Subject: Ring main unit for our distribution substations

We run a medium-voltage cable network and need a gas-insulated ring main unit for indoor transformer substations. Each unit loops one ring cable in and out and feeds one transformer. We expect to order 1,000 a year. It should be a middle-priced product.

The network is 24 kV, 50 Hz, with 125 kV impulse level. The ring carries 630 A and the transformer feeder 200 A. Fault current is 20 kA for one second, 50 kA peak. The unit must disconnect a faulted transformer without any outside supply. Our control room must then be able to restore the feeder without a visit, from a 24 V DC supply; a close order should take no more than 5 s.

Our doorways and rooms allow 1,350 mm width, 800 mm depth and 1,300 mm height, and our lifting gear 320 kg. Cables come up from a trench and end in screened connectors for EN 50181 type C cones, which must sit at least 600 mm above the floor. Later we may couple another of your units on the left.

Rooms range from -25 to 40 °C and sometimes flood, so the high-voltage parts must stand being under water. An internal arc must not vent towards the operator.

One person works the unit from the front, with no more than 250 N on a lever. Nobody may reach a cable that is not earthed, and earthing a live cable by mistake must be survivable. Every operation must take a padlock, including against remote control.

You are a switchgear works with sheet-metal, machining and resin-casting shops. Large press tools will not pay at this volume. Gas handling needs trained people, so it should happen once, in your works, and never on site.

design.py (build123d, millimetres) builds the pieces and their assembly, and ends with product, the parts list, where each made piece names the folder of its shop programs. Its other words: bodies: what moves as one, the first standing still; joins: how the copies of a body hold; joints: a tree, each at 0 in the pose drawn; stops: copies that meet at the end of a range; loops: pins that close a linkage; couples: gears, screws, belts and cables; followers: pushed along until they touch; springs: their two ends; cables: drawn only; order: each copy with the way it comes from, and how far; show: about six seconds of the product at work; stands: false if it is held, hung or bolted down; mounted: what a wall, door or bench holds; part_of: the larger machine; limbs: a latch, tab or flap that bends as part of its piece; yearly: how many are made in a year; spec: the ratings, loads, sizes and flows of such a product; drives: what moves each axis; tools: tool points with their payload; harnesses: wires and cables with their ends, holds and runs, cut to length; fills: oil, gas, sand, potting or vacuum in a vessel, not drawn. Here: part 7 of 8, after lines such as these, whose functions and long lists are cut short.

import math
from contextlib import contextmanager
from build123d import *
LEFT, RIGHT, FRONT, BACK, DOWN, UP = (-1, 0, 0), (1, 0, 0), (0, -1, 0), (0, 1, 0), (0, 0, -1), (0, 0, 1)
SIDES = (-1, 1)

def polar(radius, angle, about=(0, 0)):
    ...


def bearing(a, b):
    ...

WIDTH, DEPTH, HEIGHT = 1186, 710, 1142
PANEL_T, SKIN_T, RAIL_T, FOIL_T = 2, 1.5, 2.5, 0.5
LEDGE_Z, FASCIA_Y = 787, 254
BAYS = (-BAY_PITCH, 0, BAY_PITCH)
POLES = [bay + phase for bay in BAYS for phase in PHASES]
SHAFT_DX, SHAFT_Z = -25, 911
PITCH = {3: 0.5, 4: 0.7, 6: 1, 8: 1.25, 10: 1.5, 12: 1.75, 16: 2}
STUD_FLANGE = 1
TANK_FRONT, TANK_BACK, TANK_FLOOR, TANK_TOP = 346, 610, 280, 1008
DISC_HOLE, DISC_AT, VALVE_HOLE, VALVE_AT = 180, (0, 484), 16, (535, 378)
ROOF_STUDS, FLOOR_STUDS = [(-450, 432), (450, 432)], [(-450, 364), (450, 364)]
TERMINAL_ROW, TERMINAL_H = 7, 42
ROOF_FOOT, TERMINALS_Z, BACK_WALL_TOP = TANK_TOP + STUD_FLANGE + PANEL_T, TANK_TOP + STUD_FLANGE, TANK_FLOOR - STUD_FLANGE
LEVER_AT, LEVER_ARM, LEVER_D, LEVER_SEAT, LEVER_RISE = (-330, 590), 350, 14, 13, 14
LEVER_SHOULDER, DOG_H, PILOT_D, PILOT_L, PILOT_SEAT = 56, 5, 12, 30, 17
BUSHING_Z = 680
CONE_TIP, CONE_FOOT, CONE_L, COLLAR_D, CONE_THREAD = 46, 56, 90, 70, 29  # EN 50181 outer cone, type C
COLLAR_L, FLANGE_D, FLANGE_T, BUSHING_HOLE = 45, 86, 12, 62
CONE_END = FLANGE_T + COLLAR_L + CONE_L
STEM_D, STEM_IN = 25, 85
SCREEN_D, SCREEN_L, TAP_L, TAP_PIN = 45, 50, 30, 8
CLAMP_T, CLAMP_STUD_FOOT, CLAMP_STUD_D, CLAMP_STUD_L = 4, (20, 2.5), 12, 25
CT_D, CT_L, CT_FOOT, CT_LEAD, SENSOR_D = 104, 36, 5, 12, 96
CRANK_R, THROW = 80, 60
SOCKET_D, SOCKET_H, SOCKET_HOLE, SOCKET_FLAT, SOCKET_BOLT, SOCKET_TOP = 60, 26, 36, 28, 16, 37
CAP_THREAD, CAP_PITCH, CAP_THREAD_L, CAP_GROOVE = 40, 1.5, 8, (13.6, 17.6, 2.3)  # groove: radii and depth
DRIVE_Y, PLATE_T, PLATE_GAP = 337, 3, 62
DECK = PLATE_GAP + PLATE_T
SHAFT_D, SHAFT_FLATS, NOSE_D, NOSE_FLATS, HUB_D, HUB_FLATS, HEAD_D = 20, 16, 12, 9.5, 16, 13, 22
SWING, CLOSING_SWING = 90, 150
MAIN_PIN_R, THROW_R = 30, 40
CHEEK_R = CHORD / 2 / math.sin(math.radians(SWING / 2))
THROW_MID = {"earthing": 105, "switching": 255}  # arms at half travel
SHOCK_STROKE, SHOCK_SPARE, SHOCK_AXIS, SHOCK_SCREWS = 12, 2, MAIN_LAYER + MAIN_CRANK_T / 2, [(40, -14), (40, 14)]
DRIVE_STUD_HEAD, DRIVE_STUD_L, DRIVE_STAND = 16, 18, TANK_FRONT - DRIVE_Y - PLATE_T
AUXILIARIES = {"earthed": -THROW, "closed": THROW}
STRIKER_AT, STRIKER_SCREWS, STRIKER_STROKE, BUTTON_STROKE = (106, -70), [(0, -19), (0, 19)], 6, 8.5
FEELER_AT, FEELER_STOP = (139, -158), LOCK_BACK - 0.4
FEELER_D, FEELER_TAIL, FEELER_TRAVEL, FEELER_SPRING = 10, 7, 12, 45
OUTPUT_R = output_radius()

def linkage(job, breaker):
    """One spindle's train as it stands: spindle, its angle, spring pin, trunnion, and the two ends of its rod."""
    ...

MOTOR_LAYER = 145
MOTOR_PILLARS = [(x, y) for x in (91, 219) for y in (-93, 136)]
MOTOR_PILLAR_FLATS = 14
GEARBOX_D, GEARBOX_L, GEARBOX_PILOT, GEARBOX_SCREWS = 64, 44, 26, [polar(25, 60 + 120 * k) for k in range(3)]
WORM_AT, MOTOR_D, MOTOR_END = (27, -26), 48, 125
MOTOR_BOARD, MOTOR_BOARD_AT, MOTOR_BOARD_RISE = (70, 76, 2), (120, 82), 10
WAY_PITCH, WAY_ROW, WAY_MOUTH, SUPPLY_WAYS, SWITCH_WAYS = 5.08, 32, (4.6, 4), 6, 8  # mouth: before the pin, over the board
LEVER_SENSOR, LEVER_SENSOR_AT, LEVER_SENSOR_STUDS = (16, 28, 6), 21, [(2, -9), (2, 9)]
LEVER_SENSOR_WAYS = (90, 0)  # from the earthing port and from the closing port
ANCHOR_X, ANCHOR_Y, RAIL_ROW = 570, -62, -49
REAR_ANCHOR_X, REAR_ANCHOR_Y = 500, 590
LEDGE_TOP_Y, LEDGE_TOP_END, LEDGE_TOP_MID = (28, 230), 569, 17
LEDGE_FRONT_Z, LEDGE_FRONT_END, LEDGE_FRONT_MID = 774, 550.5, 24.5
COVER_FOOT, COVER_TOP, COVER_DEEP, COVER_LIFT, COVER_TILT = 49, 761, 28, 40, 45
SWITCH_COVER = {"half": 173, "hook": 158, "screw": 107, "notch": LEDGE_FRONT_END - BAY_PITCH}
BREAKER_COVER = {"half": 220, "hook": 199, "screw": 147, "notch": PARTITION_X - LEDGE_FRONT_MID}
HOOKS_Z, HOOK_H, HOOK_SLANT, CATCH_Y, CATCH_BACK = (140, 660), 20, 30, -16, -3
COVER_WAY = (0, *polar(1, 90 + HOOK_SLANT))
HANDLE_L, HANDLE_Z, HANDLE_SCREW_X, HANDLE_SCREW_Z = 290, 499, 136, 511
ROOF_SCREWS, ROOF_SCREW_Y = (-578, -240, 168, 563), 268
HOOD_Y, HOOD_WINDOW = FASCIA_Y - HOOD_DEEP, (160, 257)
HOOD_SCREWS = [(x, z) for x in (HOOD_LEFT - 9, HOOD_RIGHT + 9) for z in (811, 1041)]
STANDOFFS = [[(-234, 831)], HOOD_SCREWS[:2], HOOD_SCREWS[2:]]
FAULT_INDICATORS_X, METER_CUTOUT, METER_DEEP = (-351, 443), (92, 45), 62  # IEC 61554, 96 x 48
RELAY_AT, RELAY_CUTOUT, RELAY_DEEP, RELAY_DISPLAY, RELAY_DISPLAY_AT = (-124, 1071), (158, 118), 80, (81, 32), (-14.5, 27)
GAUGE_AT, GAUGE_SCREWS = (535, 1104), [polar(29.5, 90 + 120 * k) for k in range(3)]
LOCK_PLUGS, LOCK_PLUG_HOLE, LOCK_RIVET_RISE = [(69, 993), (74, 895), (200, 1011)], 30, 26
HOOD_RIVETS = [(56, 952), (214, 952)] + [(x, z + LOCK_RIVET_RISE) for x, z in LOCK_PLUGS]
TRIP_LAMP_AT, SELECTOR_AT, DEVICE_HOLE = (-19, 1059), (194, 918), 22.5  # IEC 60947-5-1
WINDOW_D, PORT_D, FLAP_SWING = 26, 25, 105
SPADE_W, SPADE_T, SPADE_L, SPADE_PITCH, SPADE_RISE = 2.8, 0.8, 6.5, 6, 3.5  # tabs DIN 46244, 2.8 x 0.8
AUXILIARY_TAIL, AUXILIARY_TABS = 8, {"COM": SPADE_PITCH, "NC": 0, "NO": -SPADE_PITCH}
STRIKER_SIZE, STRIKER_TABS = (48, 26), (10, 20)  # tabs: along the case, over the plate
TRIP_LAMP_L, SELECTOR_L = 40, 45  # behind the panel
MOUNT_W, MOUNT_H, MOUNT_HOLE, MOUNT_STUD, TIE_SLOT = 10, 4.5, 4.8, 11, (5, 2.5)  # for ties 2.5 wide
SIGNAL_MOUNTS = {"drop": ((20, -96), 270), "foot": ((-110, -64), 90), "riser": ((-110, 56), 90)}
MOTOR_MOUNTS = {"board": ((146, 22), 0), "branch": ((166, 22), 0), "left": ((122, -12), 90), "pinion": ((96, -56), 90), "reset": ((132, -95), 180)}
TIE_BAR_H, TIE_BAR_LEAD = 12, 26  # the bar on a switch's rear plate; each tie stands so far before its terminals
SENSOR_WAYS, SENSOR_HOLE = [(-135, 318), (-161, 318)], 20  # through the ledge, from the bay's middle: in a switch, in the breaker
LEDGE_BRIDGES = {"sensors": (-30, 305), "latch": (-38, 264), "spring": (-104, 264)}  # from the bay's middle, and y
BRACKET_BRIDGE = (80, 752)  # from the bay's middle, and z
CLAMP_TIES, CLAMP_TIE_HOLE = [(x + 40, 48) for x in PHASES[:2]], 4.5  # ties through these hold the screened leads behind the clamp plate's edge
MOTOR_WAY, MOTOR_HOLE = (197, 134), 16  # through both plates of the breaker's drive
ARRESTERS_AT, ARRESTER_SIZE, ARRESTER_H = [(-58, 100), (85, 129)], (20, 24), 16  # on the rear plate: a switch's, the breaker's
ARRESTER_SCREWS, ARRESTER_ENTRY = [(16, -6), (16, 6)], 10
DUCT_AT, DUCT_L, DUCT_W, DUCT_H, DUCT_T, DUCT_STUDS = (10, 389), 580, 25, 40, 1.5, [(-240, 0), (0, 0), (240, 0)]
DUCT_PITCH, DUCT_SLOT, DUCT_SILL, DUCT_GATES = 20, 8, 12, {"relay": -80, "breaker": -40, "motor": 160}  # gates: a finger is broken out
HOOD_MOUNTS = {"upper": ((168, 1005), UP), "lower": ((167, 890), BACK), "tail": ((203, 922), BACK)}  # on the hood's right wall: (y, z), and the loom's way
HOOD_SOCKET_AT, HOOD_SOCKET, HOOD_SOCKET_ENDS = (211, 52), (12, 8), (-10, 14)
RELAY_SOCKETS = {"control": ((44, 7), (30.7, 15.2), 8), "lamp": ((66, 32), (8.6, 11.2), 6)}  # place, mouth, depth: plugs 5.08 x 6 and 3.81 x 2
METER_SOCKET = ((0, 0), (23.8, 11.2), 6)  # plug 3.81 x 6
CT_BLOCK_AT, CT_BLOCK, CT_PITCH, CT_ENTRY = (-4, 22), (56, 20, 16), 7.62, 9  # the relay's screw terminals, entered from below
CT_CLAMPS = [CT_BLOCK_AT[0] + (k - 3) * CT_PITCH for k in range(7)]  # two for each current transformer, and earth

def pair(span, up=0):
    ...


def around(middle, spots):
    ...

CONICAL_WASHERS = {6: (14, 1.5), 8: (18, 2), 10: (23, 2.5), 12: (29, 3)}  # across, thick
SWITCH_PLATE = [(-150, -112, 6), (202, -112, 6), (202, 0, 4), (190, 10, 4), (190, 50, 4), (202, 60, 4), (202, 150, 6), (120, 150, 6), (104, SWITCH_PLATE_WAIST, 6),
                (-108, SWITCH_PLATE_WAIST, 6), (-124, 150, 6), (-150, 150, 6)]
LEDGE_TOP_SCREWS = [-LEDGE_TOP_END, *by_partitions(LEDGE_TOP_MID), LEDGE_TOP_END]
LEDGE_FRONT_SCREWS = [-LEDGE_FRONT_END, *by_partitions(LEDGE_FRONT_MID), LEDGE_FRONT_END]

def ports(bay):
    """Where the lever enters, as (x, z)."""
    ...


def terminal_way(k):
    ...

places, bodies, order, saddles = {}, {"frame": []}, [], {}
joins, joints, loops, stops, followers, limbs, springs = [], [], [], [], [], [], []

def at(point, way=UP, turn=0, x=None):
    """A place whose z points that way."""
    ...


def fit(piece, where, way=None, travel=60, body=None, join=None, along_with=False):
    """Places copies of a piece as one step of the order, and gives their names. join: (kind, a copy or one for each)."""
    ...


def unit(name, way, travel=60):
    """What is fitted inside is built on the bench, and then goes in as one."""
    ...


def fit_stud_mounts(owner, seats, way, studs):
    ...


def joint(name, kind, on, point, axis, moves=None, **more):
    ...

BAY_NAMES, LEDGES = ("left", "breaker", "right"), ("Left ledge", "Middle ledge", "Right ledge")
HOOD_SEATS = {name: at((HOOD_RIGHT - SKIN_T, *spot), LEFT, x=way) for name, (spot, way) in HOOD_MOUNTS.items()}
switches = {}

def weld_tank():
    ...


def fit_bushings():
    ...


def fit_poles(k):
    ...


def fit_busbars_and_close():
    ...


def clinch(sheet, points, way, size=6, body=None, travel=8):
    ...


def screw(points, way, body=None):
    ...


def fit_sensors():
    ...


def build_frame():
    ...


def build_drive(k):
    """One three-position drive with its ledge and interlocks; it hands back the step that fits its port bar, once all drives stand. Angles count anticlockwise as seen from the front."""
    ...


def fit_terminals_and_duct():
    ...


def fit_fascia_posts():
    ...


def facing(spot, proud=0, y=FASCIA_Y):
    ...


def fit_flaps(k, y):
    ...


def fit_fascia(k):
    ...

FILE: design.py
def close_up():
    screw([(x, FASCIA_Y, z) for x, z in STANDOFFS[0]], FRONT)
    with unit("hood", FRONT, 130):
        hood = fit("Hood", Pos(0, HOOD_Y, 0))
        sensors = [at((x, HOOD_Y + SKIN_T, z), BACK, -way) * Pos(LEVER_SENSOR_AT, 0, 0) for (x, z), way in zip(ports(0), LEVER_SENSOR_WAYS)]
        studs = [sensor * Pos(*spot, 0) for sensor in sensors for spot in LEVER_SENSOR_STUDS]
        fit("Weld stud M3x10", studs, BACK, 110, join=("weld", hood))
        fit_stud_mounts("hood", HOOD_SEATS, LEFT, fit("Weld pin 3x10", [seat * Pos(0, MOUNT_STUD, 0) for seat in HOOD_SEATS.values()], LEFT, 20, join=("weld", hood)))
        fit_flaps(1, HOOD_Y)
        fit("Lever sensor", [sensor * Pos(0, 0, STUD_FLANGE) for sensor in sensors], BACK, 110)
        fit("Nut M3", [stud * Pos(0, 0, STUD_FLANGE + LEVER_SENSOR[2]) for stud in studs], BACK, 110)
        fit("Lock plug", [facing(spot, 0, HOOD_Y) for spot in LOCK_PLUGS], FRONT, join=("snap", hood))
        fit("Hood rivet", [facing(spot, 0, HOOD_Y) for spot in HOOD_RIVETS], FRONT)
        body = fit("Selector switch", facing(SELECTOR_AT, 0, HOOD_Y), FRONT)
        knob = fit("Selector switch knob", facing(SELECTOR_AT, 0, HOOD_Y), body="selector", along_with=True)
        fit("Device nut", facing(SELECTOR_AT, -SKIN_T - 4, HOOD_Y), BACK, 110)
    joint("selector", "hinge", "frame", (SELECTOR_AT[0], HOOD_Y, SELECTOR_AT[1]), FRONT, range=[-180, 0], holds_by=[knob, body])
    screw([(x, FASCIA_Y - SKIN_T, z) for x, z in HOOD_SCREWS], FRONT)
    fit("Duct lid", Pos(*DUCT_AT, TERMINALS_Z + DUCT_H), UP, join=("snap", "Wiring duct-1"))
    fit("Roof", Pos(), UP, 150)
    screw([(x, ROOF_SCREW_Y, HEIGHT) for x in ROOF_SCREWS], UP)
    fit("Nut M6", [Pos(*spot, ROOF_FOOT) for spot in ROOF_STUDS], UP)

    for k, bay in enumerate(BAYS):
        kind, sizes, body = "Switch" if bay else "Breaker", SWITCH_COVER if bay else BREAKER_COVER, f"{BAY_NAMES[k]} cover"
        handle_screws, catch_screws = around((bay, 0), pair(2 * HANDLE_SCREW_X, HANDLE_SCREW_Z)), around((bay, 0), pair(2 * sizes["screw"], CATCH_Y))
        with unit(body, COVER_WAY, 160):
            cover = fit(f"{kind} cable cover", Pos(bay, 0, 0), body=body)
            fit("Hook rail", [Pos(bay + side * sizes["hook"], 0, 0) for side in SIDES], BACK, body=body, join=("weld", cover))  # spot welds
            with unit(f"{BAY_NAMES[k]} catch", BACK):
                catch = fit(f"{kind} cover catch", Pos(bay, 0, 0), body=body)
                clinch(catch, [(*spot, COVER_TOP - SKIN_T - PANEL_T) for spot in catch_screws], DOWN, body=body)
            screw([(*spot, COVER_TOP) for spot in catch_screws], UP, body)
            fit("Cover handle", Pos(bay, -COVER_DEEP, HANDLE_Z), FRONT, body=body)
            fit("Flange screw", [at((x, -COVER_DEEP - PANEL_T, z), FRONT) for x, z in handle_screws], [[0, -10.2, 0], [0, 0, -40]], body=body)
            fit("Nut M6", [at((x, SKIN_T - COVER_DEEP, z), BACK) for x, z in handle_screws], BACK, body=body)
        # Lifted off its hooks, the cover is in the hands, which tilt it out; it has no hinge
        joint(body, "turn-slide", "frame", (bay, -COVER_DEEP, COVER_FOOT), COVER_WAY, about=RIGHT, range={"slide": [0, COVER_LIFT], "turn": [0, COVER_TILT]},
              after={f"{body}.slide": COVER_LIFT}, loose=True)

    # The operating lever is stowed on the tank
    stowed = at((*LEVER_AT, TANK_TOP + LEVER_RISE), FRONT)
    with unit("operating lever", UP):
        bar = fit("Lever arm", stowed * at((-HEAD_D / 2, 0, 0), RIGHT))
        for n, (run, way, side) in enumerate(((0, FRONT, LEFT), (LEVER_ARM, UP, RIGHT)), 1):
            seat = at((LEVER_AT[0] + run, LEVER_AT[1], TANK_TOP + LEVER_RISE), way)
            with unit(f"lever head {n}", side):
                head = fit("Lever head", seat, join=("press", bar))
                fit("Lever pilot", seat * Pos(0, 0, LEVER_SHOULDER - PILOT_SEAT), way, join=("press", head))
    joins.extend([f"Lever clip-{n}", bar, "clamp"] for n in (1, 2))
    for x, y, away in ((ANCHOR_X, ANCHOR_Y, -100), (REAR_ANCHOR_X, REAR_ANCHOR_Y, 100)):
        for side in SIDES:
            fit("Anchor bolt", Pos(side * x, y, RAIL_T), [[0, 0, 60], [-side * 40, 0, 0], [0, away, 0]])


weld_tank()
fit_bushings()
for bay_number in range(3):
    fit_poles(bay_number)
fit_busbars_and_close()
fit_sensors()
build_frame()
fit_terminals_and_duct()
for fit_port_bar in [build_drive(bay_number) for bay_number in range(3)]:
    fit_port_bar()
fit_fascia_posts()
screw([(x, LEDGE_TOP_Y[0], LEDGE_Z) for x in LEDGE_TOP_SCREWS], UP)
screw([(x, -PANEL_T, LEDGE_FRONT_Z) for x in LEDGE_FRONT_SCREWS], FRONT)
for bay_number in range(3):
    fit_fascia(bay_number)
fit("Flange screw", [Pos(x, LEDGE_TOP_Y[1], LEDGE_Z) for x in LEDGE_TOP_SCREWS], [[0, 0, 11], [0, -100, 0]])
close_up()


def half_travel(job, breaker):
    train, closing = linkage(job, breaker), breaker and job == "switching"
    radius, pin = OUTPUT_R if closing else CHEEK_R, polar(THROW_R, THROW_MID[job])
    rod, reach = math.dist(train["throw"], train["crank"]), math.dist(pin, train["spindle"])
    angle = bearing(train["spindle"], pin) + math.degrees(math.acos((radius ** 2 + reach ** 2 - rod ** 2) / (2 * radius * reach)))
    return (angle - bearing(train["spindle"], train["crank"]) + 180) % 360 - 180


def scene(seconds, shaft, earthing, switching, **more):
    """All three drives at once; a spindle is "home" as drawn, "charged" where it picks up the contacts, "thrown" beyond that, or "over" at its far stop."""
    move = {"breaker trip": 0, "breaker opening lever": min(shaft + THROW, 0)}
    for k, name in enumerate(BAY_NAMES):
        move[f"{name} shaft"] = shaft
        for job, state, far in (("earthing", earthing, SWING), ("switching", switching, -CLOSING_SWING if k == 1 else -SWING)):
            charged = half_travel(job, k == 1)
            move[f"{name} {job} spindle"] = {"home": 0, "charged": charged, "thrown": (charged + far) / 2, "over": far}[state]
    return {"move": move, "seconds": seconds, **more}


def flaps(job, angle):
    return {f"{name} {job} flap": angle for name in BAY_NAMES}


def covers(part, value):
    return {f"{name} cover.{part}": value for name in BAY_NAMES}


def unhooking(travel):
    """The feelers follow the covers along the slant of their hooks."""
    return {"move": {**covers("slide", travel / math.sin(math.radians(HOOK_SLANT))), **{f"{name} cover feeler": -travel for name in BAY_NAMES}}, "seconds": 0.1}


def tripping(seconds, shaft, slip, spindle=-CLOSING_SWING, **more):
    """The breaker's crank slips from the pawl while its spindle stands; turning the spindle back picks it up again."""
    return {"move": {"breaker earthing spindle": SWING, "breaker switching spindle": spindle, "breaker shaft": shaft, "breaker opening lever": shaft + THROW,
                     "breaker trip": slip, **more}, "seconds": seconds}


show = [
    scene(0.1, 0, "home", "home"),
    unhooking(FEELER_TRAVEL), {"move": covers("slide", COVER_LIFT), "seconds": 0.2}, {"move": covers("turn", COVER_TILT), "seconds": 0.8},
    {"move": covers("turn", 0), "seconds": 0.7}, unhooking(FEELER_TRAVEL), unhooking(0), {"move": flaps("earthing", FLAP_SWING), "seconds": 0.3},
    scene(0.7, 0, "charged", "home"), scene(0.2, -THROW, "thrown", "home"), scene(0.1, -THROW, "over", "home"),
    {"move": {**flaps("earthing", 0), **flaps("switching", FLAP_SWING), "selector": -180}, "seconds": 0.5},
    scene(0.8, -THROW, "over", "charged"), scene(0.2, -2 * THROW, "over", "thrown"), scene(0.1, -2 * THROW, "over", "over"),
    {"move": {**flaps("switching", 0), "trip button flap": FLAP_SWING}, "seconds": 0.4},
    {"move": {"trip button": BUTTON_STROKE, "trip striker": STRIKER_STROKE}, "seconds": 0.4},
    tripping(0.05, -2 * THROW, CLOSING_SWING / 4), tripping(0.25, -THROW, CLOSING_SWING),
    tripping(0.3, -THROW, CLOSING_SWING, **{"trip button": 0, "trip striker": 0}), tripping(0.8, -THROW, 0, 0),
    {"move": {"trip button flap": 0}, "seconds": 0.3},
]


# ================================================================ Wiring and gas line
# Main circuit, 24 kV, 630 A: the station's cables end on the nine cones; protection and indication need no auxiliary supply.
# The station's control cables enter by a side grommet and end in the rear row of the terminals; each of their circuits is fused there with 6 A at most.
# Terminals: 1-18 signals to 250 V, 6 A (each bay: earthed, closed; each of these: common, break, make); 19, 20 motor supply, 24 V DC, 3 A; 21 close; 22 reset;
#   23, 24 the relay's supply and 25 its trip input, for opening from afar; 26 earth; 27-30 spare.
# Wires are fine-stranded and carry their net's name at both ends. Orange ones may be live from the station while the unit's own supply is off.
# In a run, a number is the free length to the next tie or end.
WIRE_D, SCREENED_D = {0.5: 1.7, 0.75: 2.3, 1: 2.6, 1.5: 3}, 2.5  # over the insulation, by section
SIGNAL_AMPS, MOTOR_AMPS, TRIP_AMPS, CT_AMPS, SENSOR_AMPS, RELAY_AMPS, ORDER_AMPS, SCREEN_AMPS = 6, 3, 2, 1, 0.3, 0.1, 0.02, 50e-6
SIGNAL_MM2, MOTOR_MM2, CONTROL_MM2, CT_MM2, SENSOR_MM2, EARTH_MM2 = 1, 1, 0.75, 1.5, 0.5, 1.5
PHASE_COLOURS = ("brown", "black", "grey")
TERMINAL_GROUPS = {"left": range(0, 6), "breaker": range(6, 12), "right": range(12, 18), "supply": range(18, 26)}
TIE_BAR_Z, DUCT_Z = SHAFT_Z + SWITCH_PLATE[-1][1] - TIE_BAR_H / 2, TERMINALS_Z + 23


def loom_r(*sections, screened=0):
    """The radius of a bundle of wires of these sections."""
    return 0.6 * math.hypot(*[WIRE_D[section] for section in sections], *[SCREENED_D] * screened)


def wire(net, start, end, section, colour, *amps):
    return [net, start, end, f"{section} mm2 {colour}", *amps]


def place_of(copy):
    piece, _, number = copy.rpartition("-")
    return places[piece][int(number) - 1]


def point_of(copy, spot):
    return [round(value, 3) for value in (place_of(copy) * Pos(*spot)).position]


def way_of(copy, way):
    return [round(value, 4) for value in (place_of(copy) * Pos(*way)).position - place_of(copy).position]


def drive_point(bay, right, up, layer):
    return [bay + SHAFT_DX + right, DRIVE_Y - layer, SHAFT_Z + up]


def wire_end(copy, by, spot, out, row=RIGHT, **more):
    """Its place and ways are in the copy's own frame."""
    return {"on": copy, "by": by, "at": point_of(copy, spot), "out": way_of(copy, out), "row": way_of(copy, row), **more}


def switch_end(switch, contacts):
    """Insulated receptacles on these tabs of an auxiliary switch."""
    middle = sum(AUXILIARY_TABS[contact] for contact in contacts) / len(contacts)
    return wire_end(switch, "spade 2.8", (AUXILIARY_TAIL, middle, SPADE_RISE), RIGHT, BACK,
                    pins={contact: point_of(switch, (AUXILIARY_TAIL, AUXILIARY_TABS[contact], SPADE_RISE)) for contact in contacts})


def terminal_end(group):
    spots = {str(k + 1): (terminal_way(k), -TERMINAL_ROW, TERMINAL_H) for k in TERMINAL_GROUPS[group]}
    middle = sum(x for x, _, _ in spots.values()) / len(spots)
    return wire_end("Terminal strip-1", "ferrule", (middle, -TERMINAL_ROW, TERMINAL_H), UP, pins={way: point_of("Terminal strip-1", spot) for way, spot in spots.items()})


def relay_clamps(clamps):
    spot = (sum(clamps) / len(clamps), CT_BLOCK_AT[1] - CT_BLOCK[1] / 2, -RELAY_DEEP - CT_ENTRY)
    return wire_end("Protection relay-1", "ferrule", spot, FRONT, pitch=CT_PITCH, after="@breaker fascia")


def tap_end(n, **more):
    """An insulated round receptacle on the pin of a bushing's screen."""
    return wire_end(f"Screen tap-{n}", "bullet", (0, 0, TAP_L - TAP_PIN), UP, **more)


def saddle_tie(owner, name, radius):
    mount = saddles[owner, name]
    return {"tie": mount, "at": point_of(mount, (0, 0, MOUNT_H + radius)), "along": way_of(mount, RIGHT)}


def tie(piece, point, along, **more):
    """Round the nearest copy of that piece."""
    gaps = [math.dist(place.position, point) for place in places[piece]]
    return {"tie": f"{piece}-{gaps.index(min(gaps)) + 1}", "at": point, "along": along, **more}


def breakout(point, along):
    return {"at": point, "along": along}


def covered(cover, *via):
    return {"via": via, "cover": cover}


def sensor_loom(k):
    """From a cable box up through its ledge: a sleeved pair from each ring sensor or current transformer, and a screened lead from each bushing, which goes onto its tap before the clamp plate.
    The three screens end in one ferrule in the arrester's earth terminal, and are cut back at the taps.
    The loom is threaded and tied while the drive is open, and is connected to its instrument from above once the fascia is on."""
    bay, name, breaker = BAYS[k], BAY_NAMES[k], k == 1
    section, amps = (CT_MM2, CT_AMPS) if breaker else (SENSOR_MM2, SENSOR_AMPS)
    whole, pairs = loom_r(*[section] * 6, screened=3), loom_r(*[section] * 6)
    (hole_x, hole_y), (bridge_x, bridge_y) = SENSOR_WAYS[breaker], LEDGE_BRIDGES["sensors"]
    ends = {"arrester": wire_end(f"Screen arrester-{k + 1}", "ferrule", (-ARRESTER_SIZE[0] / 2, -WAY_PITCH / 2, ARRESTER_ENTRY), LEFT, BACK, pitch=WAY_PITCH)}
    wires, cables = [], []
    for n, colour in enumerate(PHASE_COLOURS, 1):
        ring, outside = (f"Transformer resin-{n}", CT_D) if breaker else (f"Fault sensor-{3 * (k // 2) + n}", SENSOR_D)
        ends[f"ring{n}"] = wire_end(ring, "lead", (0, outside / 2, CT_LEAD), BACK, UP, pitch=WIRE_D[section])
        ends[f"tap{n}"] = tap_end(3 * k + n, after=f"@{name} bushing {n}")
        wires += [wire(f"I{n} S{lead}", f"ring{n}.{lead}", f"instrument.{2 * n - 2 + lead}", section, shade, amps) for lead, shade in ((1, colour), (2, "white"))]
        cables.append({"kind": "1x0.25 screened cable", "d": SCREENED_D, "from": f"tap{n}", "to": "arrester", "cores": [[f"L{n}", "1", str(n), colour, SCREEN_AMPS]]})
    holds = {f"clamp{n}": tie("Bushing clamp plate", (bay + x, TANK_FRONT - FLANGE_T + loom_r(screened=2), BUSHING_Z + z + CLAMP_TIE_HOLE), LEFT, after=f"Bushing clamp plate-{k + 1}")
             for n, (x, z) in enumerate(CLAMP_TIES, 1)}
    holds |= {"bracket": tie("Lock bracket", (bay + BRACKET_BRIDGE[0], FEELER_STOP - PANEL_T - WIRE_D[section], BRACKET_BRIDGE[1]), LEFT),
              "ledge": tie(LEDGES[k], (bay + bridge_x, bridge_y, LEDGE_Z - PANEL_T - loom_r(*[section] * 4)), LEFT),
              "grommet": breakout((bay + hole_x + 3, hole_y, LEDGE_Z - 16), (-0.4, 0, 1)), "lower": saddle_tie(name, "lower", whole), "upper": saddle_tie(name, "upper", whole)}
    to_grommet = {"clamp1": 110, "tap1": 72, "ring1": 72, "ledge": 144} if breaker else {"clamp1": 86, "tap1": 52, "ring1": 53, "ledge": 120}
    runs = [["tap3", 86, "clamp2", 108, "clamp1", to_grommet["clamp1"], [bay + hole_x + 28, 330, 748], "grommet"], ["tap2", 86, "clamp1"], ["tap1", to_grommet["tap1"], "grommet"],
            covered("sleeve", "ring3", 40, "bracket", 118, "ledge", to_grommet["ledge"], [bay + hole_x + 26, 310, 757], "grommet"),
            covered("sleeve", "ring2", 72, "ledge"), covered("sleeve", "ring1", to_grommet["ring1"], "grommet")]
    if breaker:  # behind the opening spring, round the relay's corner and along the tank's roof
        ends["instrument"] = relay_clamps(CT_CLAMPS[:6])
        holds |= {"corner": saddle_tie("tank", "corner", whole), "roof": saddle_tie("tank", "roof", loom_r(screened=3))}
        runs += [covered("braid", "grommet", 86, "lower", 120, [-195, 326, 905], "upper", 116, [-210, 337, 1005], [-202, 353, 1024], "corner"),
                 covered("ties", "corner", 80, "roof", 134, [-15, 357, 1016], "arrester"), ["corner", 85, "instrument"]]
    else:  # over the shock absorber, and along the tie bar
        ends["instrument"] = wire_end(f"Fault indicator-{k // 2 + 1}", "pluggable 3.81 6", (*METER_SOCKET[0], -METER_DEEP), DOWN, after=f"@{name} fascia", fitted_in_place=True)
        holds |= {"meter": saddle_tie(name, "meter", pairs), "bar": tie("Switch rear plate", (bay + SHAFT_DX, DRIVE_Y - pairs, TIE_BAR_Z), RIGHT)}
        runs += [covered("braid", "grommet", 85, "lower", 126, drive_point(bay, -114, 0, 32), "upper"), ["upper", 65, "arrester"],
                 covered("sleeve", "upper", 50, "meter", 132, drive_point(bay, -85, 126, 3), drive_point(bay, -55, 127, 2), "bar", 125, drive_point(bay, 52, 165, 2), drive_point(bay, 66, 188, -8), "instrument")]
    return {"name": f"{name.capitalize()} sensors", "after": f"@{name} ledge", "ends": ends, "holds": holds, "runs": runs, "wires": wires, "cables": cables}


def lamp_lead(k):
    """The arrester's outgoing leads, plugged into the back of the lamp board from above."""
    top = -1 if k == 1 else 1  # the breaker's arrester stands on the back of its plate
    ends = {"arrester": wire_end(f"Screen arrester-{k + 1}", "lead", (4, top * ARRESTER_SIZE[1] / 2, ARRESTER_ENTRY), (0, top, 0), pitch=1.5),
            "board": {"board": f"Lamp board-{k + 1}", "ref": "J1"}}
    wires = [wire(net, f"arrester.{n}", f"board.{n}", 0.25, colour, SCREEN_AMPS) for n, (net, colour) in enumerate(zip(("GND", "L1", "L2", "L3"), ("pink", *PHASE_COLOURS)), 1)]
    return {"name": f"{BAY_NAMES[k].capitalize()} lamps", "after": f"@{BAY_NAMES[k]} fascia", "ends": ends, "runs": [covered("sleeve", "arrester", 145, "board")], "wires": wires}


def signal_branch(k):
    """From a drive's auxiliary switches under the latch and round it to the top of the front plate, with the wires to the bay's six terminals."""
    bay, name, breaker = BAYS[k], BAY_NAMES[k], k == 1
    three = [SIGNAL_MM2] * 3
    lower = three + [CONTROL_MM2] * 2 * breaker
    ends = {f"{name} earthed": switch_end(switches[name, "earthed"], AUXILIARY_TABS), f"{name} terminals": terminal_end(name)}
    holds = {f"{name} {mount}": saddle_tie(name, mount, loom_r(*lower)) for mount in SIGNAL_MOUNTS}
    holds |= {f"{name} over": saddle_tie(name, "closed", loom_r(*three)), f"{name} top": saddle_tie(name, "top", loom_r(*lower, *three))}
    for bridge in ("latch", "spring"):
        holds[f"{name} {bridge}"] = tie(LEDGES[k], (bay + LEDGE_BRIDGES[bridge][0], LEDGE_BRIDGES[bridge][1], LEDGE_Z + loom_r(*lower)), LEFT)
    runs = [[f"{name} earthed", 46, f"{name} drop"],
            covered("spiral", f"{name} drop", 48, f"{name} latch", 66, f"{name} spring", 81, drive_point(bay, -109, -110, DECK + 8), f"{name} foot", 120, f"{name} riser")]
    if breaker:  # the wires of its "closed" switch lie side by side behind the trip lever's spring
        holds["breaker under"] = saddle_tie(name, "under", loom_r(*lower))
        runs += [["breaker riser", 76, drive_point(bay, -95, 82, DECK + 8), "breaker under", 54, "breaker top"], ["breaker over", 40, "breaker top"]]
        for contact, length, right in zip(AUXILIARY_TABS, (31, 37, 43), (29, 34, 38)):
            ends[f"breaker closed {contact}"] = switch_end(switches[name, "closed"], [contact])
            runs.append([f"breaker closed {contact}", length, drive_point(bay, right, 65, DECK + 2), "breaker over"])
    else:
        ends[f"{name} closed"], holds[f"{name} bar"] = switch_end(switches[name, "closed"], AUXILIARY_TABS), saddle_tie(name, "bar", loom_r(*three * 2))
        runs += [[f"{name} closed", 42, f"{name} over", 90, f"{name} top"], [f"{name} riser", 66, f"{name} top"],
                 covered("spiral", f"{name} top", 99, drive_point(bay, -70, 128, 58), drive_point(bay, -70, 127, 22), f"{name} bar")]
    wires = []
    for (signal, contact), way in zip([(signal, contact) for signal in AUXILIARIES for contact in AUXILIARY_TABS], TERMINAL_GROUPS[name]):
        net = f"{name} {signal} {contact}"
        switch = net if net in ends else f"{name} {signal}"
        wires.append(wire(net, f"{switch}.{contact}", f"{name} terminals.{way + 1}", SIGNAL_MM2, "orange", SIGNAL_AMPS))
    return ends, holds, runs, wires


def left_signals():
    ends, holds, runs, wires = signal_branch(0)
    runs.append(["left bar", 80, drive_point(BAYS[0], -70, 172, -12), "left terminals"])
    return {"name": "Left signals", "after": WIRING_STEP, "ends": ends, "holds": holds, "runs": runs, "wires": wires}


def control_harness():
    """From the terminals along the tie bar and through the duct to the relay, the breaker's drive and motor, and the right drive."""
    ends, holds, runs, wires = signal_branch(1)
    right_ends, right_holds, right_runs, right_wires = signal_branch(2)
    ends, holds, runs, wires = ends | right_ends, holds | right_holds, runs + right_runs, wires + right_wires
    parted, flag = switches["breaker", "parted"], AUXILIARY_TAIL + SPADE_L / 2
    ends |= {"supply terminals": terminal_end("supply"), "board": {"board": "Motor board-1", "ref": "J1"},
             "parted": wire_end(parted, "flag 2.8", (flag, SPADE_PITCH / 2, SPADE_RISE), UP, BACK, pins={contact: point_of(parted, (flag, AUXILIARY_TABS[contact], SPADE_RISE)) for contact in ("COM", "NC")}),
             "motor": wire_end("Gearmotor case-1", "lead", (WORM_AT[0] - 13, MOTOR_END, WORM_AT[1]), BACK, pitch=3),
             "striker": wire_end("Trip striker case-1", "spade 2.8", (STRIKER_TABS[0], STRIKER_SIZE[1] / 2, STRIKER_TABS[1]), BACK, pitch=SPADE_PITCH),
             "relay": wire_end("Protection relay-1", "pluggable 5.08 6", (*RELAY_SOCKETS["control"][0], -RELAY_DEEP), DOWN, after="@breaker fascia", fitted_in_place=True),
             "relay earth": relay_clamps(CT_CLAMPS[6:])}

    # The trunk thins out along the left drive's tie bar
    trunk, bar_back = [], DRIVE_Y + PLATE_T
    for group, sections in (("breaker", [SIGNAL_MM2] * 6), ("right", [SIGNAL_MM2] * 6), ("supply", [EARTH_MM2] + [MOTOR_MM2] * 2 + [CONTROL_MM2] * 5)):
        trunk += sections
        holds[f"{group} tie"] = tie("Switch rear plate", (ends[f"{group} terminals"]["at"][0] + TIE_BAR_LEAD, bar_back + loom_r(*trunk), TIE_BAR_Z), LEFT)
        runs.append([f"{group} tie", 75, [ends[f"{group} terminals"]["at"][0] + 4, 357, 1082], f"{group} terminals"])
    (duct_x, duct_y), gates = DUCT_AT, {gate: DUCT_AT[0] + x for gate, x in DUCT_GATES.items()}
    holds |= {f"{gate} gate": breakout((x - DUCT_W / 2, duct_y, DUCT_Z), LEFT) for gate, x in gates.items()}
    holds |= {f"{hand} mouth": breakout((duct_x + side * (DUCT_L / 2 - 5), duct_y, DUCT_Z), LEFT) for side, hand in zip(SIDES, ("left", "right"))}
    runs += [["breaker tie", 31.5, "right tie", 36.5, "supply tie"], covered("spiral", "supply tie", 112, "left mouth"), covered("spiral", "right bar", 135, [305, 346, 1082], [326, 378, 1050], "right mouth"),
             {"via": ["left mouth", 193, "relay gate", 40, "breaker gate", 200, "motor gate", 138, "right mouth"], "in": "Wiring duct-1"},
             ["parted", 75, drive_point(0, -12, -60, DECK + 9), drive_point(0, 12, -76, DECK + 6), "breaker drop"],
             covered("spiral", "breaker top", 150, [-33, 282, 1038], [-30, 338, 1032], [gates["breaker"], 372, DUCT_Z], "breaker gate"),
             ["relay gate", 46, [gates["relay"], 374, DUCT_Z], "relay fork", 45, "relay"], ["relay fork", 55, "relay earth"]]
    holds["relay fork"] = breakout((gates["relay"] - 4, 362, 1048), UP)

    # The branch to the motor is threaded through the grommets of both plates, and brings the striker's pair with it
    pillar, through = MOTOR_PILLARS[-1], [drive_point(0, *MOTOR_WAY, layer) for layer in (-PLATE_T, DECK)]
    to_board = [MOTOR_MM2] * 2 + [CONTROL_MM2] * 2
    holds |= {"pillar": tie("Motor pillar", drive_point(0, pillar[0] - MOTOR_PILLAR_FLATS / 2 - 1 - loom_r(*to_board, CONTROL_MM2, CONTROL_MM2), pillar[1], 100), BACK),
              "motor plate": saddle_tie("breaker", "motor", loom_r(*to_board)), "board fork": breakout(drive_point(0, MOTOR_BOARD_AT[0], pillar[1], MOTOR_LAYER - 4), BACK),
              "braid end": breakout((gates["motor"], duct_y - DUCT_W, DUCT_Z + 6), (0, -1, 0.3)),
              **{f"{mount} tie": saddle_tie("breaker", mount, WIRE_D[CONTROL_MM2]) for mount in ("striker", "trip", "spindle")}}
    runs += [["motor gate", 34, "braid end"], covered("braid", "braid end", 130, *through, "pillar"),
             ["pillar", 68, "motor plate", 52, [108, 208, 1047], "board fork", 30, "board"], ["board fork", 90, [108, 218, 1025], "motor"],
             covered("twisted", "striker", 50, "striker tie", 92, "trip tie", 62, "spindle tie", 105, [160, 222, 1052], "pillar")]
    wires += [wire("+24V", "supply terminals.19", "board.1", MOTOR_MM2, "red", MOTOR_AMPS),
              wire("GND", "supply terminals.20", "board.2", MOTOR_MM2, "black", MOTOR_AMPS),
              wire("M2", "board.3", "motor.2", MOTOR_MM2, "black", MOTOR_AMPS),
              wire("M1", "board.4", "motor.1", MOTOR_MM2, "red", MOTOR_AMPS),
              wire("CLOSE", "supply terminals.21", "board.5", CONTROL_MM2, "blue", ORDER_AMPS),
              # The order to reset passes the break contact of the "parted" switch: the motor resets only when the contacts are fully open
              wire("RESET ORDER", "supply terminals.22", "parted.COM", CONTROL_MM2, "blue", ORDER_AMPS),
              wire("RESET", "parted.NC", "board.6", CONTROL_MM2, "blue", ORDER_AMPS),
              wire("RELAY +24V", "supply terminals.23", "relay.1", CONTROL_MM2, "red", RELAY_AMPS),
              wire("RELAY 0V", "supply terminals.24", "relay.2", CONTROL_MM2, "black", RELAY_AMPS),
              wire("OPEN", "supply terminals.25", "relay.3", CONTROL_MM2, "blue", ORDER_AMPS),
              wire("PE", "supply terminals.26", "relay earth.1", EARTH_MM2, "green-yellow"),  # the relay also earths the transformers' star point by it
              # A pulse of 12 V; the closing spindle's cam sets the striker again
              wire("TRIP+", "relay.5", "striker.1", CONTROL_MM2, "violet", TRIP_AMPS),
              wire("TRIP-", "relay.6", "striker.2", CONTROL_MM2, "white", TRIP_AMPS)]
    return {"name": "Control", "after": WIRING_STEP, "ends": ends, "holds": holds, "runs": runs, "wires": wires}


def motor_switches():
    """On the front of the motor plate: from the board to both limit switches, the earth interlock and the hood's socket."""
    contacts = {"reset": ("COM", "NO"), "charged": ("COM", "NO"), "unearthed": ("COM", "NC")}
    ends = {signal: switch_end(switches["breaker", signal], tabs) for signal, tabs in contacts.items()}
    ends |= {"board": {"board": "Motor board-1", "ref": "J2"},
             "socket": wire_end("Hood socket-1", "Mini-Fit 2x1", (0, 0, HOOD_SOCKET_ENDS[0]), DOWN, on="Motor plate-1", drawn="Hood socket-1", mates="Hood.plug")}
    holds = {f"{mount} tie": saddle_tie("breaker", mount, loom_r(*[SENSOR_MM2] * count)) for mount, count in zip(MOTOR_MOUNTS, (6, 6, 2, 2, 2))}
    runs = [["board", 38, "board tie", 20, "branch tie", 40, "unearthed"], ["branch tie", 40, "charged"], ["branch tie", 70, [176, 172, 945], "socket"],
            ["board", 55, "left tie", 54, "pinion tie", 65, [84, 182, 826], "reset tie", 36, "reset"]]
    pins = [("RESET", "reset.COM"), ("COIL1", "reset.NO"), ("RETURN", "socket.1"), ("REMOTE", "socket.2"), ("REMOTE", "unearthed.COM"), ("GND", "unearthed.NC"), ("COIL2", "charged.NO"), ("CLOSE", "charged.COM")]
    return {"name": "Motor switches", "after": "@motor board", "ends": ends, "holds": holds, "runs": runs,
            "wires": [wire(net, f"board.{n}", far, SENSOR_MM2, "blue", ORDER_AMPS) for n, (net, far) in enumerate(pins, 1)]}

def hood_harness():
    """Both lever sensors and the selector in series. Its tail is plugged in while the hood is held 60 before its seat, and then lies as a loop behind the motor plate."""
    _, long, high = LEVER_SENSOR
    ends = {"earthing": wire_end("Lever sensor-1", "lead", (0, long / 2, high / 2), BACK, pitch=2), "closing": wire_end("Lever sensor-2", "lead", (0, -long / 2, high / 2), FRONT, pitch=2),
            "selector": wire_end("Selector switch-1", "spade 2.8", (0, 0, -SELECTOR_L), DOWN, pitch=SPADE_PITCH),
            "plug": wire_end("Hood socket-1", "Mini-Fit 2x1", (0, 0, HOOD_SOCKET_ENDS[1]), UP)}
    holds = {mount: saddle_tie("hood", mount, loom_r(*[SENSOR_MM2] * count)) for mount, count in zip(HOOD_MOUNTS, (2, 2, 4))}
    runs = [["earthing", 75, [205, 160, 1038], "upper", 105, [214, 170, 940], "tail"], covered("sleeve", "tail", 118, [212, 232, 916], [204, 242, 948], [190, 232, 968], "plug"),
            ["closing", 54, [198, 151, 889], "lower", 54, "tail", 50, [205, 222, 919], "selector"]]
    wires = [wire("RETURN", "plug.1", "earthing.1", SENSOR_MM2, "brown", ORDER_AMPS), wire("NO LEVER", "earthing.2", "selector.1", SENSOR_MM2, "blue", ORDER_AMPS),
             wire("SELECTED", "selector.2", "closing.1", SENSOR_MM2, "brown", ORDER_AMPS), wire("REMOTE", "closing.2", "plug.2", SENSOR_MM2, "blue", ORDER_AMPS)]
    return {"name": "Hood", "after": "Device nut-2", "ends": ends, "holds": holds, "runs": runs, "wires": wires}


def trip_lamp_lead():
    """It stays with the fascia. The relay sets the lamp by its trip pulse, and clears it by a reversed one as soon as it has current."""
    ends = {"relay": wire_end("Protection relay-1", "pluggable 3.81 2", (*RELAY_SOCKETS["lamp"][0], -RELAY_DEEP), DOWN),
            "lamp": wire_end("Trip lamp-1", "spade 2.8", (0, 0, -TRIP_LAMP_L), DOWN, pitch=SPADE_PITCH)}
    return {"name": "Trip lamp", "after": "Device nut-1", "ends": ends, "runs": [covered("twisted", "relay", 100, [-44, 360, 1094], [-24, 336, 1066], "lamp")],
            "wires": [["LAMP+", "relay.1", "lamp.1", "0.75 mm2 violet", TRIP_AMPS], ["LAMP-", "relay.2", "lamp.2", "0.75 mm2 white", TRIP_AMPS]]}


def screen_earth(n, way, lengths):
    """Earths the screens of these extension bushings on a bare stud of the tank, behind their clamp plate. Its ring, for 1 to 2.5 mm2, takes one wire or two."""
    stud = f"Earth stud-{n}"
    ends = {f"tap{phase}": tap_end(len(POLES) + phase) for phase in lengths}
    ends["stud"] = {"on": stud, "by": "ring M6", "at": point_of(stud, (0, 0, STUD_FLANGE)), "out": (0, *polar(1, way)), "row": LEFT}
    return {"name": f"Extension screens {n}", "after": "Brace dowel-4", "ends": ends, "runs": [[f"tap{phase}", length, "stud"] for phase, length in lengths.items()],
            "wires": [wire("PE", f"tap{phase}.1", "stud.1", SIGNAL_MM2, "green-yellow") for phase in lengths]}


WIRING_STEP = "Switch port bar-2"  # all drives stand, and no fascia is on
harnesses = [screen_earth(1, 60, {1: 52, 2: 48}), screen_earth(2, 110, {3: 42}), *[sensor_loom(k) for k in range(3)], motor_switches(), left_signals(), control_harness(),
             trip_lamp_lead(), *[lamp_lead(k) for k in range(3)], hood_harness()]

# Gas, 0.23 bar: a copper capillary from the filling valve to the density gauge, which runs on its own cell; two coils let the fascia come off with the line shut.
CAPILLARY_R, CAPILLARY_Z = 35, TANK_TOP + 55
CAPILLARY_COILS = [[(VALVE_AT[0] + CAPILLARY_R * (cos - 1), TANK_FRONT + k, CAPILLARY_Z + CAPILLARY_R * sin), (-sin, 0, cos)] for k, (cos, sin) in enumerate(polar(1, 90 * n) for n in range(9))]
capillary = {"d": 3, "finish": "copper", "through": [["frame", *stop] for stop in (
    [(VALVE_AT[0], VALVE_AT[1] - 20, TANK_TOP + 20), FRONT], *CAPILLARY_COILS, [(GAUGE_AT[0], FASCIA_Y + 48, GAUGE_AT[1]), FRONT])]}


def copies(name, piece):
    return [place * piece for place in places[name]]


def made(material, finish):
    return {"material": material, "finish": finish}


def bought(name, finish=None, material=None, grams=None, **more):
    return {key: value for key, value in {"bought": name, "finish": finish, "material": material, "grams": grams, **more}.items() if value}


def thread(male, d, pitch, start, end, spot=(0, 0)):
    return {"male": male, "d": d, "pitch": pitch, "from": [*spot, start], "to": [*spot, end]}


def joint_screw(d, length, head="hexagon"):
    across, t = CONICAL_WASHERS[d]
    grams = round((d ** 2 * (length + 1.8 * d) + across ** 2 * t) * 0.006)
    return bought(f"{head} head screw with captive conical washer DIN 6900-5 M{d}x{length}", "zinc steel", "bolt steel 23MnB4", grams,
                  threads=[thread(True, d, PITCH[d], 0, t - length)])


WHITE, DARK = made("steel DC01", "#ececee paint"), made("steel DC01", "#3d454c paint")
GALVANISED, STAINLESS = made("galvanised steel DX51D", "zinc steel"), made("stainless steel 304", "stainless steel")
PLATE, TURNED = made("structural steel S355", "zinc steel"), made("free-cutting steel 11SMnPb30", "zinc steel")
TOUGH, HARDENED, SPRING = made("alloy steel 42CrMo4", "zinc steel"), made("case-hardening steel 16MnCr5", "blackened steel"), made("spring steel", "blackened steel")
BRONZE = made("phosphor bronze", "bronze")
TINNED, SILVERED, EPOXY = made("copper ETP", "tin"), made("copper ETP", "silver"), made("cast epoxy", "#8a3b24 plastic")
SILVERED_ALLOY = made("aluminium 6061-T6", "silver")
STRIKER, MICRO_SWITCH = "magnetically latched trip solenoid actuator 12 V, 150 N, 6 mm", "plunger micro switch 250 V 10 A, changeover, tabs 2.8"
RELAY, FAULT_INDICATOR = "self-powered overcurrent protection relay 1 A", "self-powered fault passage indicator 96 x 48"
GEARMOTOR = "DC worm gear motor 24 V 70 W, 20 N m at 11 rpm, with two-way overrunning clutch and suppressor"
GAUGE, SELECTOR = "digital gas density gauge with cell, 50 mm, front flange", "22 mm selector switch with detent, 250 V 6 A"
SHOCK_ABSORBER = "self-compensating high-energy hydraulic shock absorber 40 J, 12 mm, on a foot, with a guided tappet for side loads"

PIECES = {
    # Tank
    "Tank shell": STAINLESS,
    "Tank back": STAINLESS,
    "Left tank end": STAINLESS,
    "Right tank end": STAINLESS,
    "Long rib": STAINLESS,
    "Short rib": STAINLESS,
    "Side rib": STAINLESS,
    "Wide rib": STAINLESS,
    "Floor rib": STAINLESS,
    "End rib": STAINLESS,
    "Roof rib": STAINLESS,
    "Roof stringer": STAINLESS,
    "Tank stay": STAINLESS,
    "Lifting lug": STAINLESS,
    "Gland": STAINLESS,
    "Drive stud": {**STAINLESS, "threads": [thread(True, 8, PITCH[8], DRIVE_STAND + 2, DRIVE_STUD_L)]},
    "Clamp stud": {**STAINLESS, "threads": [thread(True, 6, PITCH[6], FLANGE_T + 2, CLAMP_STUD_L)]},
    "Desiccant cage": STAINLESS,
    "Earth socket": {**SILVERED, "threads": [thread(True, CAP_THREAD, CAP_PITCH, SOCKET_TOP - CAP_THREAD_L, SOCKET_TOP)]},
    "Making ring": made("tungsten-copper contact", "steel"),
    "Socket collar": STAINLESS,
    "Sight cap": {**made("PC", "clear"), "threads": [thread(False, CAP_THREAD, CAP_PITCH, -CAP_THREAD_L - 1, 0)]},
    "Bursting disc": bought("weld-in bursting disc DN180, 2 bar", "stainless steel", "stainless steel 316L", 390),
    "Filling valve": bought("weld-in gas filling valve DN8 with gauge port and cap", "stainless steel", "stainless steel 316L", 150),
    "Desiccant bag": bought("molecular sieve bag 150 g", "white fabric", "fabric", 150),
    "Gland bush": bought("wrapped plain bush ISO 3547 20 x 23 x 10, PTFE lined", "bronze", "phosphor bronze", 8),
    "Shaft O-ring": bought("ORING 19.4x3", material="rubber EPDM"),
    "Cap O-ring": bought("ORING 28x3", material="rubber EPDM"),
    "Bushing O-ring": bought("ORING 68x4", material="rubber EPDM"),
    # Bushings
    "Cable bushing": EPOXY,
    "Bushing stem": {**SILVERED, "threads": [thread(False, 16, 2, CONE_END + 0.5, CONE_END - CONE_THREAD), thread(False, 12, 1.75, -STEM_IN, 24 - STEM_IN)]},
    "Bushing screen": made("brass C260", "brass"),
    "Screen tap": made("brass C260", "brass"),
    "Bushing clamp plate": STAINLESS,
    "Extension bushing": EPOXY,
    "Extension stem": SILVERED,
    "Extension shield": made("aluminium 6061-T6", "aluminium"),
    "Extension screen": made("brass C260", "brass"),
    "Extension clamp plate": STAINLESS,
    "Extension plug": bought("screened insulating dummy plug 24 kV", "black rubber", "silicone", 110),
    "Transformer core": made("grain-oriented electrical steel", "steel"),
    "Transformer winding": made("copper winding", "copper"),
    "Transformer resin": EPOXY,
    "Fault sensor": bought("ring current sensor 630 A for fault indicator, with sleeved leads", "black plastic", "PA6", 260),
    # Poles and bars
    "Post insulator": EPOXY,
    "Post insert": made("brass C360", "brass"),
    "Pole link": SILVERED,
    "Pole head": SILVERED_ALLOY,
    "Contact rod": made("copper CuCr1Zr", "silver"),
    "Breaker rod": made("copper CuCr1Zr", "silver"),
    "Arcing tip": made("tungsten-copper contact", "steel"),
    "Earthing tip": made("tungsten-copper contact", "steel"),
    "Arcing nose": made("tungsten-copper contact", "steel"),
    "Contact band": bought("canted-coil contact ring for 20 mm rod, silvered wire 1.3, 1250 A, 25 kA for 1 s", "silver", "copper CuCr1Zr", 8, flexible=True),
    "Guide ring": bought("slit guide ring 20 x 23 x 9.7, bronze-filled PTFE", "#6b5a44 plastic", "PTFE", 3, flexible=True),
    "Finger spring": bought("split spring sleeve of strip 0.8 x 16, free bore 23.5", "stainless steel", "stainless spring steel 301", 8, flexible=True),
    "Puffer piston": made("PTFE", "white plastic"),
    "Pole tube": made("filament-wound GRP", "#b9b46a plastic"),
    "Tulip holder": SILVERED_ALLOY,
    "Tulip contact": made("copper CuCr1Zr", "silver"),
    "Arc coil": made("copper winding", "copper"),
    "Arc core": made("structural steel S355", "nickel"),
    "Arc ring": made("copper CuCr1Zr", "copper"),
    "Arc chamber": EPOXY,
    "Chamber floor": EPOXY,
    "Arc nozzle": made("PTFE", "white plastic"),
    "Rod guide": made("PTFE", "white plastic"),
    "Yoke": EPOXY,
    "Closing damper": bought("polyurethane tube 95 Shore A, 20 x 36, cut 25.7 long", "#b5651d rubber", "rubber PU", 22),
    "Earthing damper": bought("polyurethane tube 70 Shore A, 20 x 36, cut 4.7 long", "#b5651d rubber", "rubber PU", 4),
    "Tank crank": PLATE,
    "Yoke pin": TOUGH,
    "Yoke shoe": made("PTFE", "white plastic"),
    "Outer dropper": SILVERED,
    "Middle dropper": SILVERED,
    "Busbar L1": SILVERED,
    "Busbar L2": SILVERED,
    "Busbar L3": SILVERED,
    "Shield cup": made("aluminium 6061-T6", "aluminium"),
    "Busbar brace": EPOXY,
    "Earth collector": TINNED,
    "Earth strap": TINNED,
    "Earth bar": TINNED,
    # Drives
    "Contact shaft": made("stainless steel 17-4PH", "stainless steel"),
    "Switch rear plate": PLATE,
    "Switch front plate": PLATE,
    "Breaker rear plate": PLATE,
    "Breaker front plate": PLATE,
    "Spindle bush": BRONZE,
    "Pivot bush": BRONZE,
    "Rod bush": BRONZE,
    "Pillar": TURNED,
    "Stop pin": PLATE,
    "Buffer": bought("polyurethane buffer sleeve 12 x 20 x 13", "black rubber", "rubber PU", 3),
    "Stop sleeve": bought("polyurethane buffer sleeve 95 Shore A, 12 x 20 x 26", "black rubber", "rubber PU", 6),
    "Shock absorber": bought(SHOCK_ABSORBER, "blackened steel", "steel C45", 190, threads=[thread(False, 6, 1, 0, 12, spot) for spot in SHOCK_SCREWS]),
    "Closing absorber": bought(SHOCK_ABSORBER, "blackened steel", "steel C45", 160),
    "Shock absorber tappet": bought(SHOCK_ABSORBER, "steel", "bearing steel 100Cr6", 18),
    "Spindle": TOUGH,
    "Long spindle": TOUGH,
    "Earthing cheek": PLATE,
    "Switching cheek": PLATE,
    "Closing cheek": PLATE,
    "Spacer": TURNED,
    "Toggle pin": TOUGH,
    "Crank pin": TOUGH,
    "Throw pin": TOUGH,
    "Opening cheek": PLATE,
    "Opening pin": TOUGH,
    "Opening collar": TURNED,
    "Spring guide": TOUGH,
    "Spring sleeve": TURNED,
    "Trunnion": TOUGH,
    "Catch spring": SPRING,
    "Toggle spring": SPRING,
    "Switching spring": SPRING,
    "Closing spring": SPRING,
    "Opening spring": SPRING,
    "Latch spring": SPRING,
    "Return spring": SPRING,
    "Pawl spring": SPRING,
    "Button spring": SPRING,
    "Feeler spring": SPRING,
    "Switch earthing rod": PLATE,
    "Switch switching rod": PLATE,
    "Breaker earthing rod": PLATE,
    "Breaker switching rod": PLATE,
    "Earthing throw plate": HARDENED,
    "Breaker throw plate": HARDENED,
    "Switching throw plate": HARDENED,
    "Main crank": HARDENED,
    "Breaker crank": HARDENED,
    "Open catch": HARDENED,
    "Catch pivot": TOUGH,
    "Main pin": TOUGH,
    "Detent cam": HARDENED,
    "Latch": HARDENED,
    "Latch pivot": TURNED,
    "Shutter pivot": TURNED,
    "Long pivot": TURNED,
    "Switch shutter": made("steel DC01", "zinc steel"),
    "Breaker shutter": made("steel DC01", "zinc steel"),
    "Closing guard": made("steel DC01", "zinc steel"),
    "Position flag": {**made("ABS V0", "#26292c plastic"), "set": True},
    "Pawl carrier": HARDENED,
    "Output crank": HARDENED,
    "Output hub": TURNED,
    "Output bush": bought("wrapped plain bush ISO 3547 16 x 18 x 20, PTFE lined", "bronze", "phosphor bronze", 8),
    "Trip pawl": HARDENED,
    "Pawl pin": TOUGH,
    "Pawl spring post": TURNED,
    "Trip shaft": TURNED,
    "Trip finger": PLATE,
    "Trip sector": PLATE,
    "Sector pivot": PLATE,
    "Trip lever": SPRING,
    "Rearming cam": PLATE,
    "Brake arm": HARDENED,
    "Trip button": made("acetal (POM)", "#e8262d plastic"),
    "Trip striker case": bought(STRIKER, "black plastic", "PA6-GF30", 160),
    "Trip striker plunger": bought(STRIKER, "steel", "stainless steel 303", 7),
    "Auxiliary switch": bought(MICRO_SWITCH, "black plastic", "PBT-GF30", 6),
    "Auxiliary switch plunger": bought(MICRO_SWITCH, "white plastic", "acetal (POM)", 0.3),
    "Lock bracket": WHITE,
    "Lock rod": TURNED,
    "Lock crank": PLATE,
    "Lock finger": PLATE,
    "Lock link": made("steel DC01", "zinc steel"),
    "Link pin": TURNED,
    "Cover feeler": TURNED,
    "Feeler cone": TURNED,
    "Switch port bar": PLATE,
    "Breaker port bar": PLATE,
    "Bar pivot": TURNED,
    "Lever head": TOUGH,
    "Lever pilot": bought("dowel pin ISO 8734 12x30", "steel", "bearing steel 100Cr6", 26),
    "Lever arm": TOUGH,
    "Lever clip": bought("tool spring clip 14 mm", "stainless steel", "stainless spring steel 301", 5, flexible=True),
    # Motor drive
    "Motor plate": PLATE,
    "Motor pillar": TURNED,
    "Motor wheel": made("alloy steel 42CrMo4", "blackened steel"),
    "Motor pinion": made("alloy steel 42CrMo4", "blackened steel"),
    "Interlock cam": TURNED,
    "Motor board": made("FR4", "green plastic"),
    "Gearmotor case": bought(GEARMOTOR, "black paint", "aluminium A380", 1300, threads=[thread(False, 6, 1, 0, -10, spot) for spot in GEARBOX_SCREWS]),
    "Gearmotor shaft": bought(GEARMOTOR, "steel", "steel C45", 80),
    "Lever sensor": bought("flat inductive proximity switch 24 V 100 mA, two-wire, normally closed, 4 mm, drop 3 V at most, with leads", "black plastic", "PBT-GF30", 6),
    "Supply terminal block": bought("board screw terminal block 5.08, 6 ways, 250 V 16 A", "green plastic", "PA6", 8),
    "Switch terminal block": bought("board screw terminal block 5.08, 8 ways, 250 V 16 A", "green plastic", "PA6", 11),
    "Board standoff": bought("STANDOFF M3x10"),
    "Hub spring pin": bought("spring pin ISO 8752 5x36", "stainless steel", "stainless spring steel 301", 3),
    "Pinion spring pin": bought("spring pin ISO 8752 5x22", "stainless steel", "stainless spring steel 301", 2),
    # Enclosure
    "Left side panel": WHITE,
    "Right side panel": WHITE,
    "Left corner post": WHITE,
    "Right corner post": WHITE,
    "Left fascia post": GALVANISED,
    "Right fascia post": GALVANISED,
    "Partition": GALVANISED,
    "Partition frame": GALVANISED,
    "Front rail": GALVANISED,
    "Rear rail": GALVANISED,
    "Floor pan": GALVANISED,
    "Back wall": GALVANISED,
    "Cable bracket": GALVANISED,
    "Left ledge": WHITE,
    "Middle ledge": WHITE,
    "Right ledge": WHITE,
    "Switch cable cover": WHITE,
    "Breaker cable cover": WHITE,
    "Switch cover catch": GALVANISED,
    "Breaker cover catch": GALVANISED,
    "Hook rail": WHITE,
    "Cover handle": WHITE,
    "Roof": WHITE,
    "Extension cover": WHITE,
    "Front cover lug": WHITE,
    "Rear cover lug": WHITE,
    "Pin bracket": PLATE,
    "Guide pin": PLATE,
    "Cable cleat half": bought("cable cleat half for 36 mm cable", "black plastic", "PA6-GF30", 40),
    "Cable grommet": bought("cone cable grommet for a 52 mm hole", "black rubber", "rubber EPDM", 14),
    "Side grommet": bought("oval membrane grommet 38 x 26", "black rubber", "rubber EPDM", 7),
    # Fascias and instruments
    "Left fascia": DARK,
    "Middle fascia": DARK,
    "Right fascia": DARK,
    "Hood": DARK,
    "Lamp plate": DARK,
    "Diagram strip": DARK,
    "Label plate": made("ABS", "white plastic"),
    "Rating plate": made("aluminium 5052-H32", "aluminium"),
    "Socket flap": made("PC", "#3b3f44 plastic"),
    "Button flap": made("PC", "#3b3f44 plastic"),
    "Hasp": STAINLESS,
    "Lamp case": made("PC-ABS V0", "black plastic"),
    "Lamp board": made("FR4", "green plastic"),
    "Socket seal": made("TPE", "black rubber"),
    "Blanking plug": bought("snap-in blanking plug for a 22 mm hole", "#3d454c plastic", "PA6", 1),
    "Lock plug": bought("snap-in blanking plug for a 30 mm hole", "black plastic", "PA6", 4),
    "Lamp LED": bought("LED 5", "clear"),
    "Test socket": bought("solder-in test socket for a 2 mm plug", "brass", "brass C360", 0.3),
    "Protection relay": bought(RELAY, "#4d555c plastic", "PC", 740),
    "Protection relay display": bought(RELAY, "#74703f plastic", "glass", 7),
    "Fault indicator": bought(FAULT_INDICATOR, "#45464d plastic", "PC", 180),
    "Fault indicator display": bought(FAULT_INDICATOR, "#9a9c80 plastic", "glass", 2),
    "Density gauge": bought(GAUGE, "stainless steel", "stainless steel 304", 220),
    "Density gauge dial": bought(GAUGE, "#c9c9cc plastic", "PC", 2),
    "Density gauge display": bought(GAUGE, "#5c5f4e plastic", "glass", 1),
    "Trip lamp": bought("22 mm bistable trip indicator 12 V with clear lens", "#8d8b8c plastic", "PC", 20, threads=[thread(True, 22, 1, 0, -40)]),
    "Selector switch": bought(SELECTOR, "#d8d6d2 plastic", "PA6", 25, threads=[thread(True, 22, 1, 0, -45)]),
    "Selector switch knob": bought(SELECTOR, "#d8d6d2 plastic", "PA6", 8),
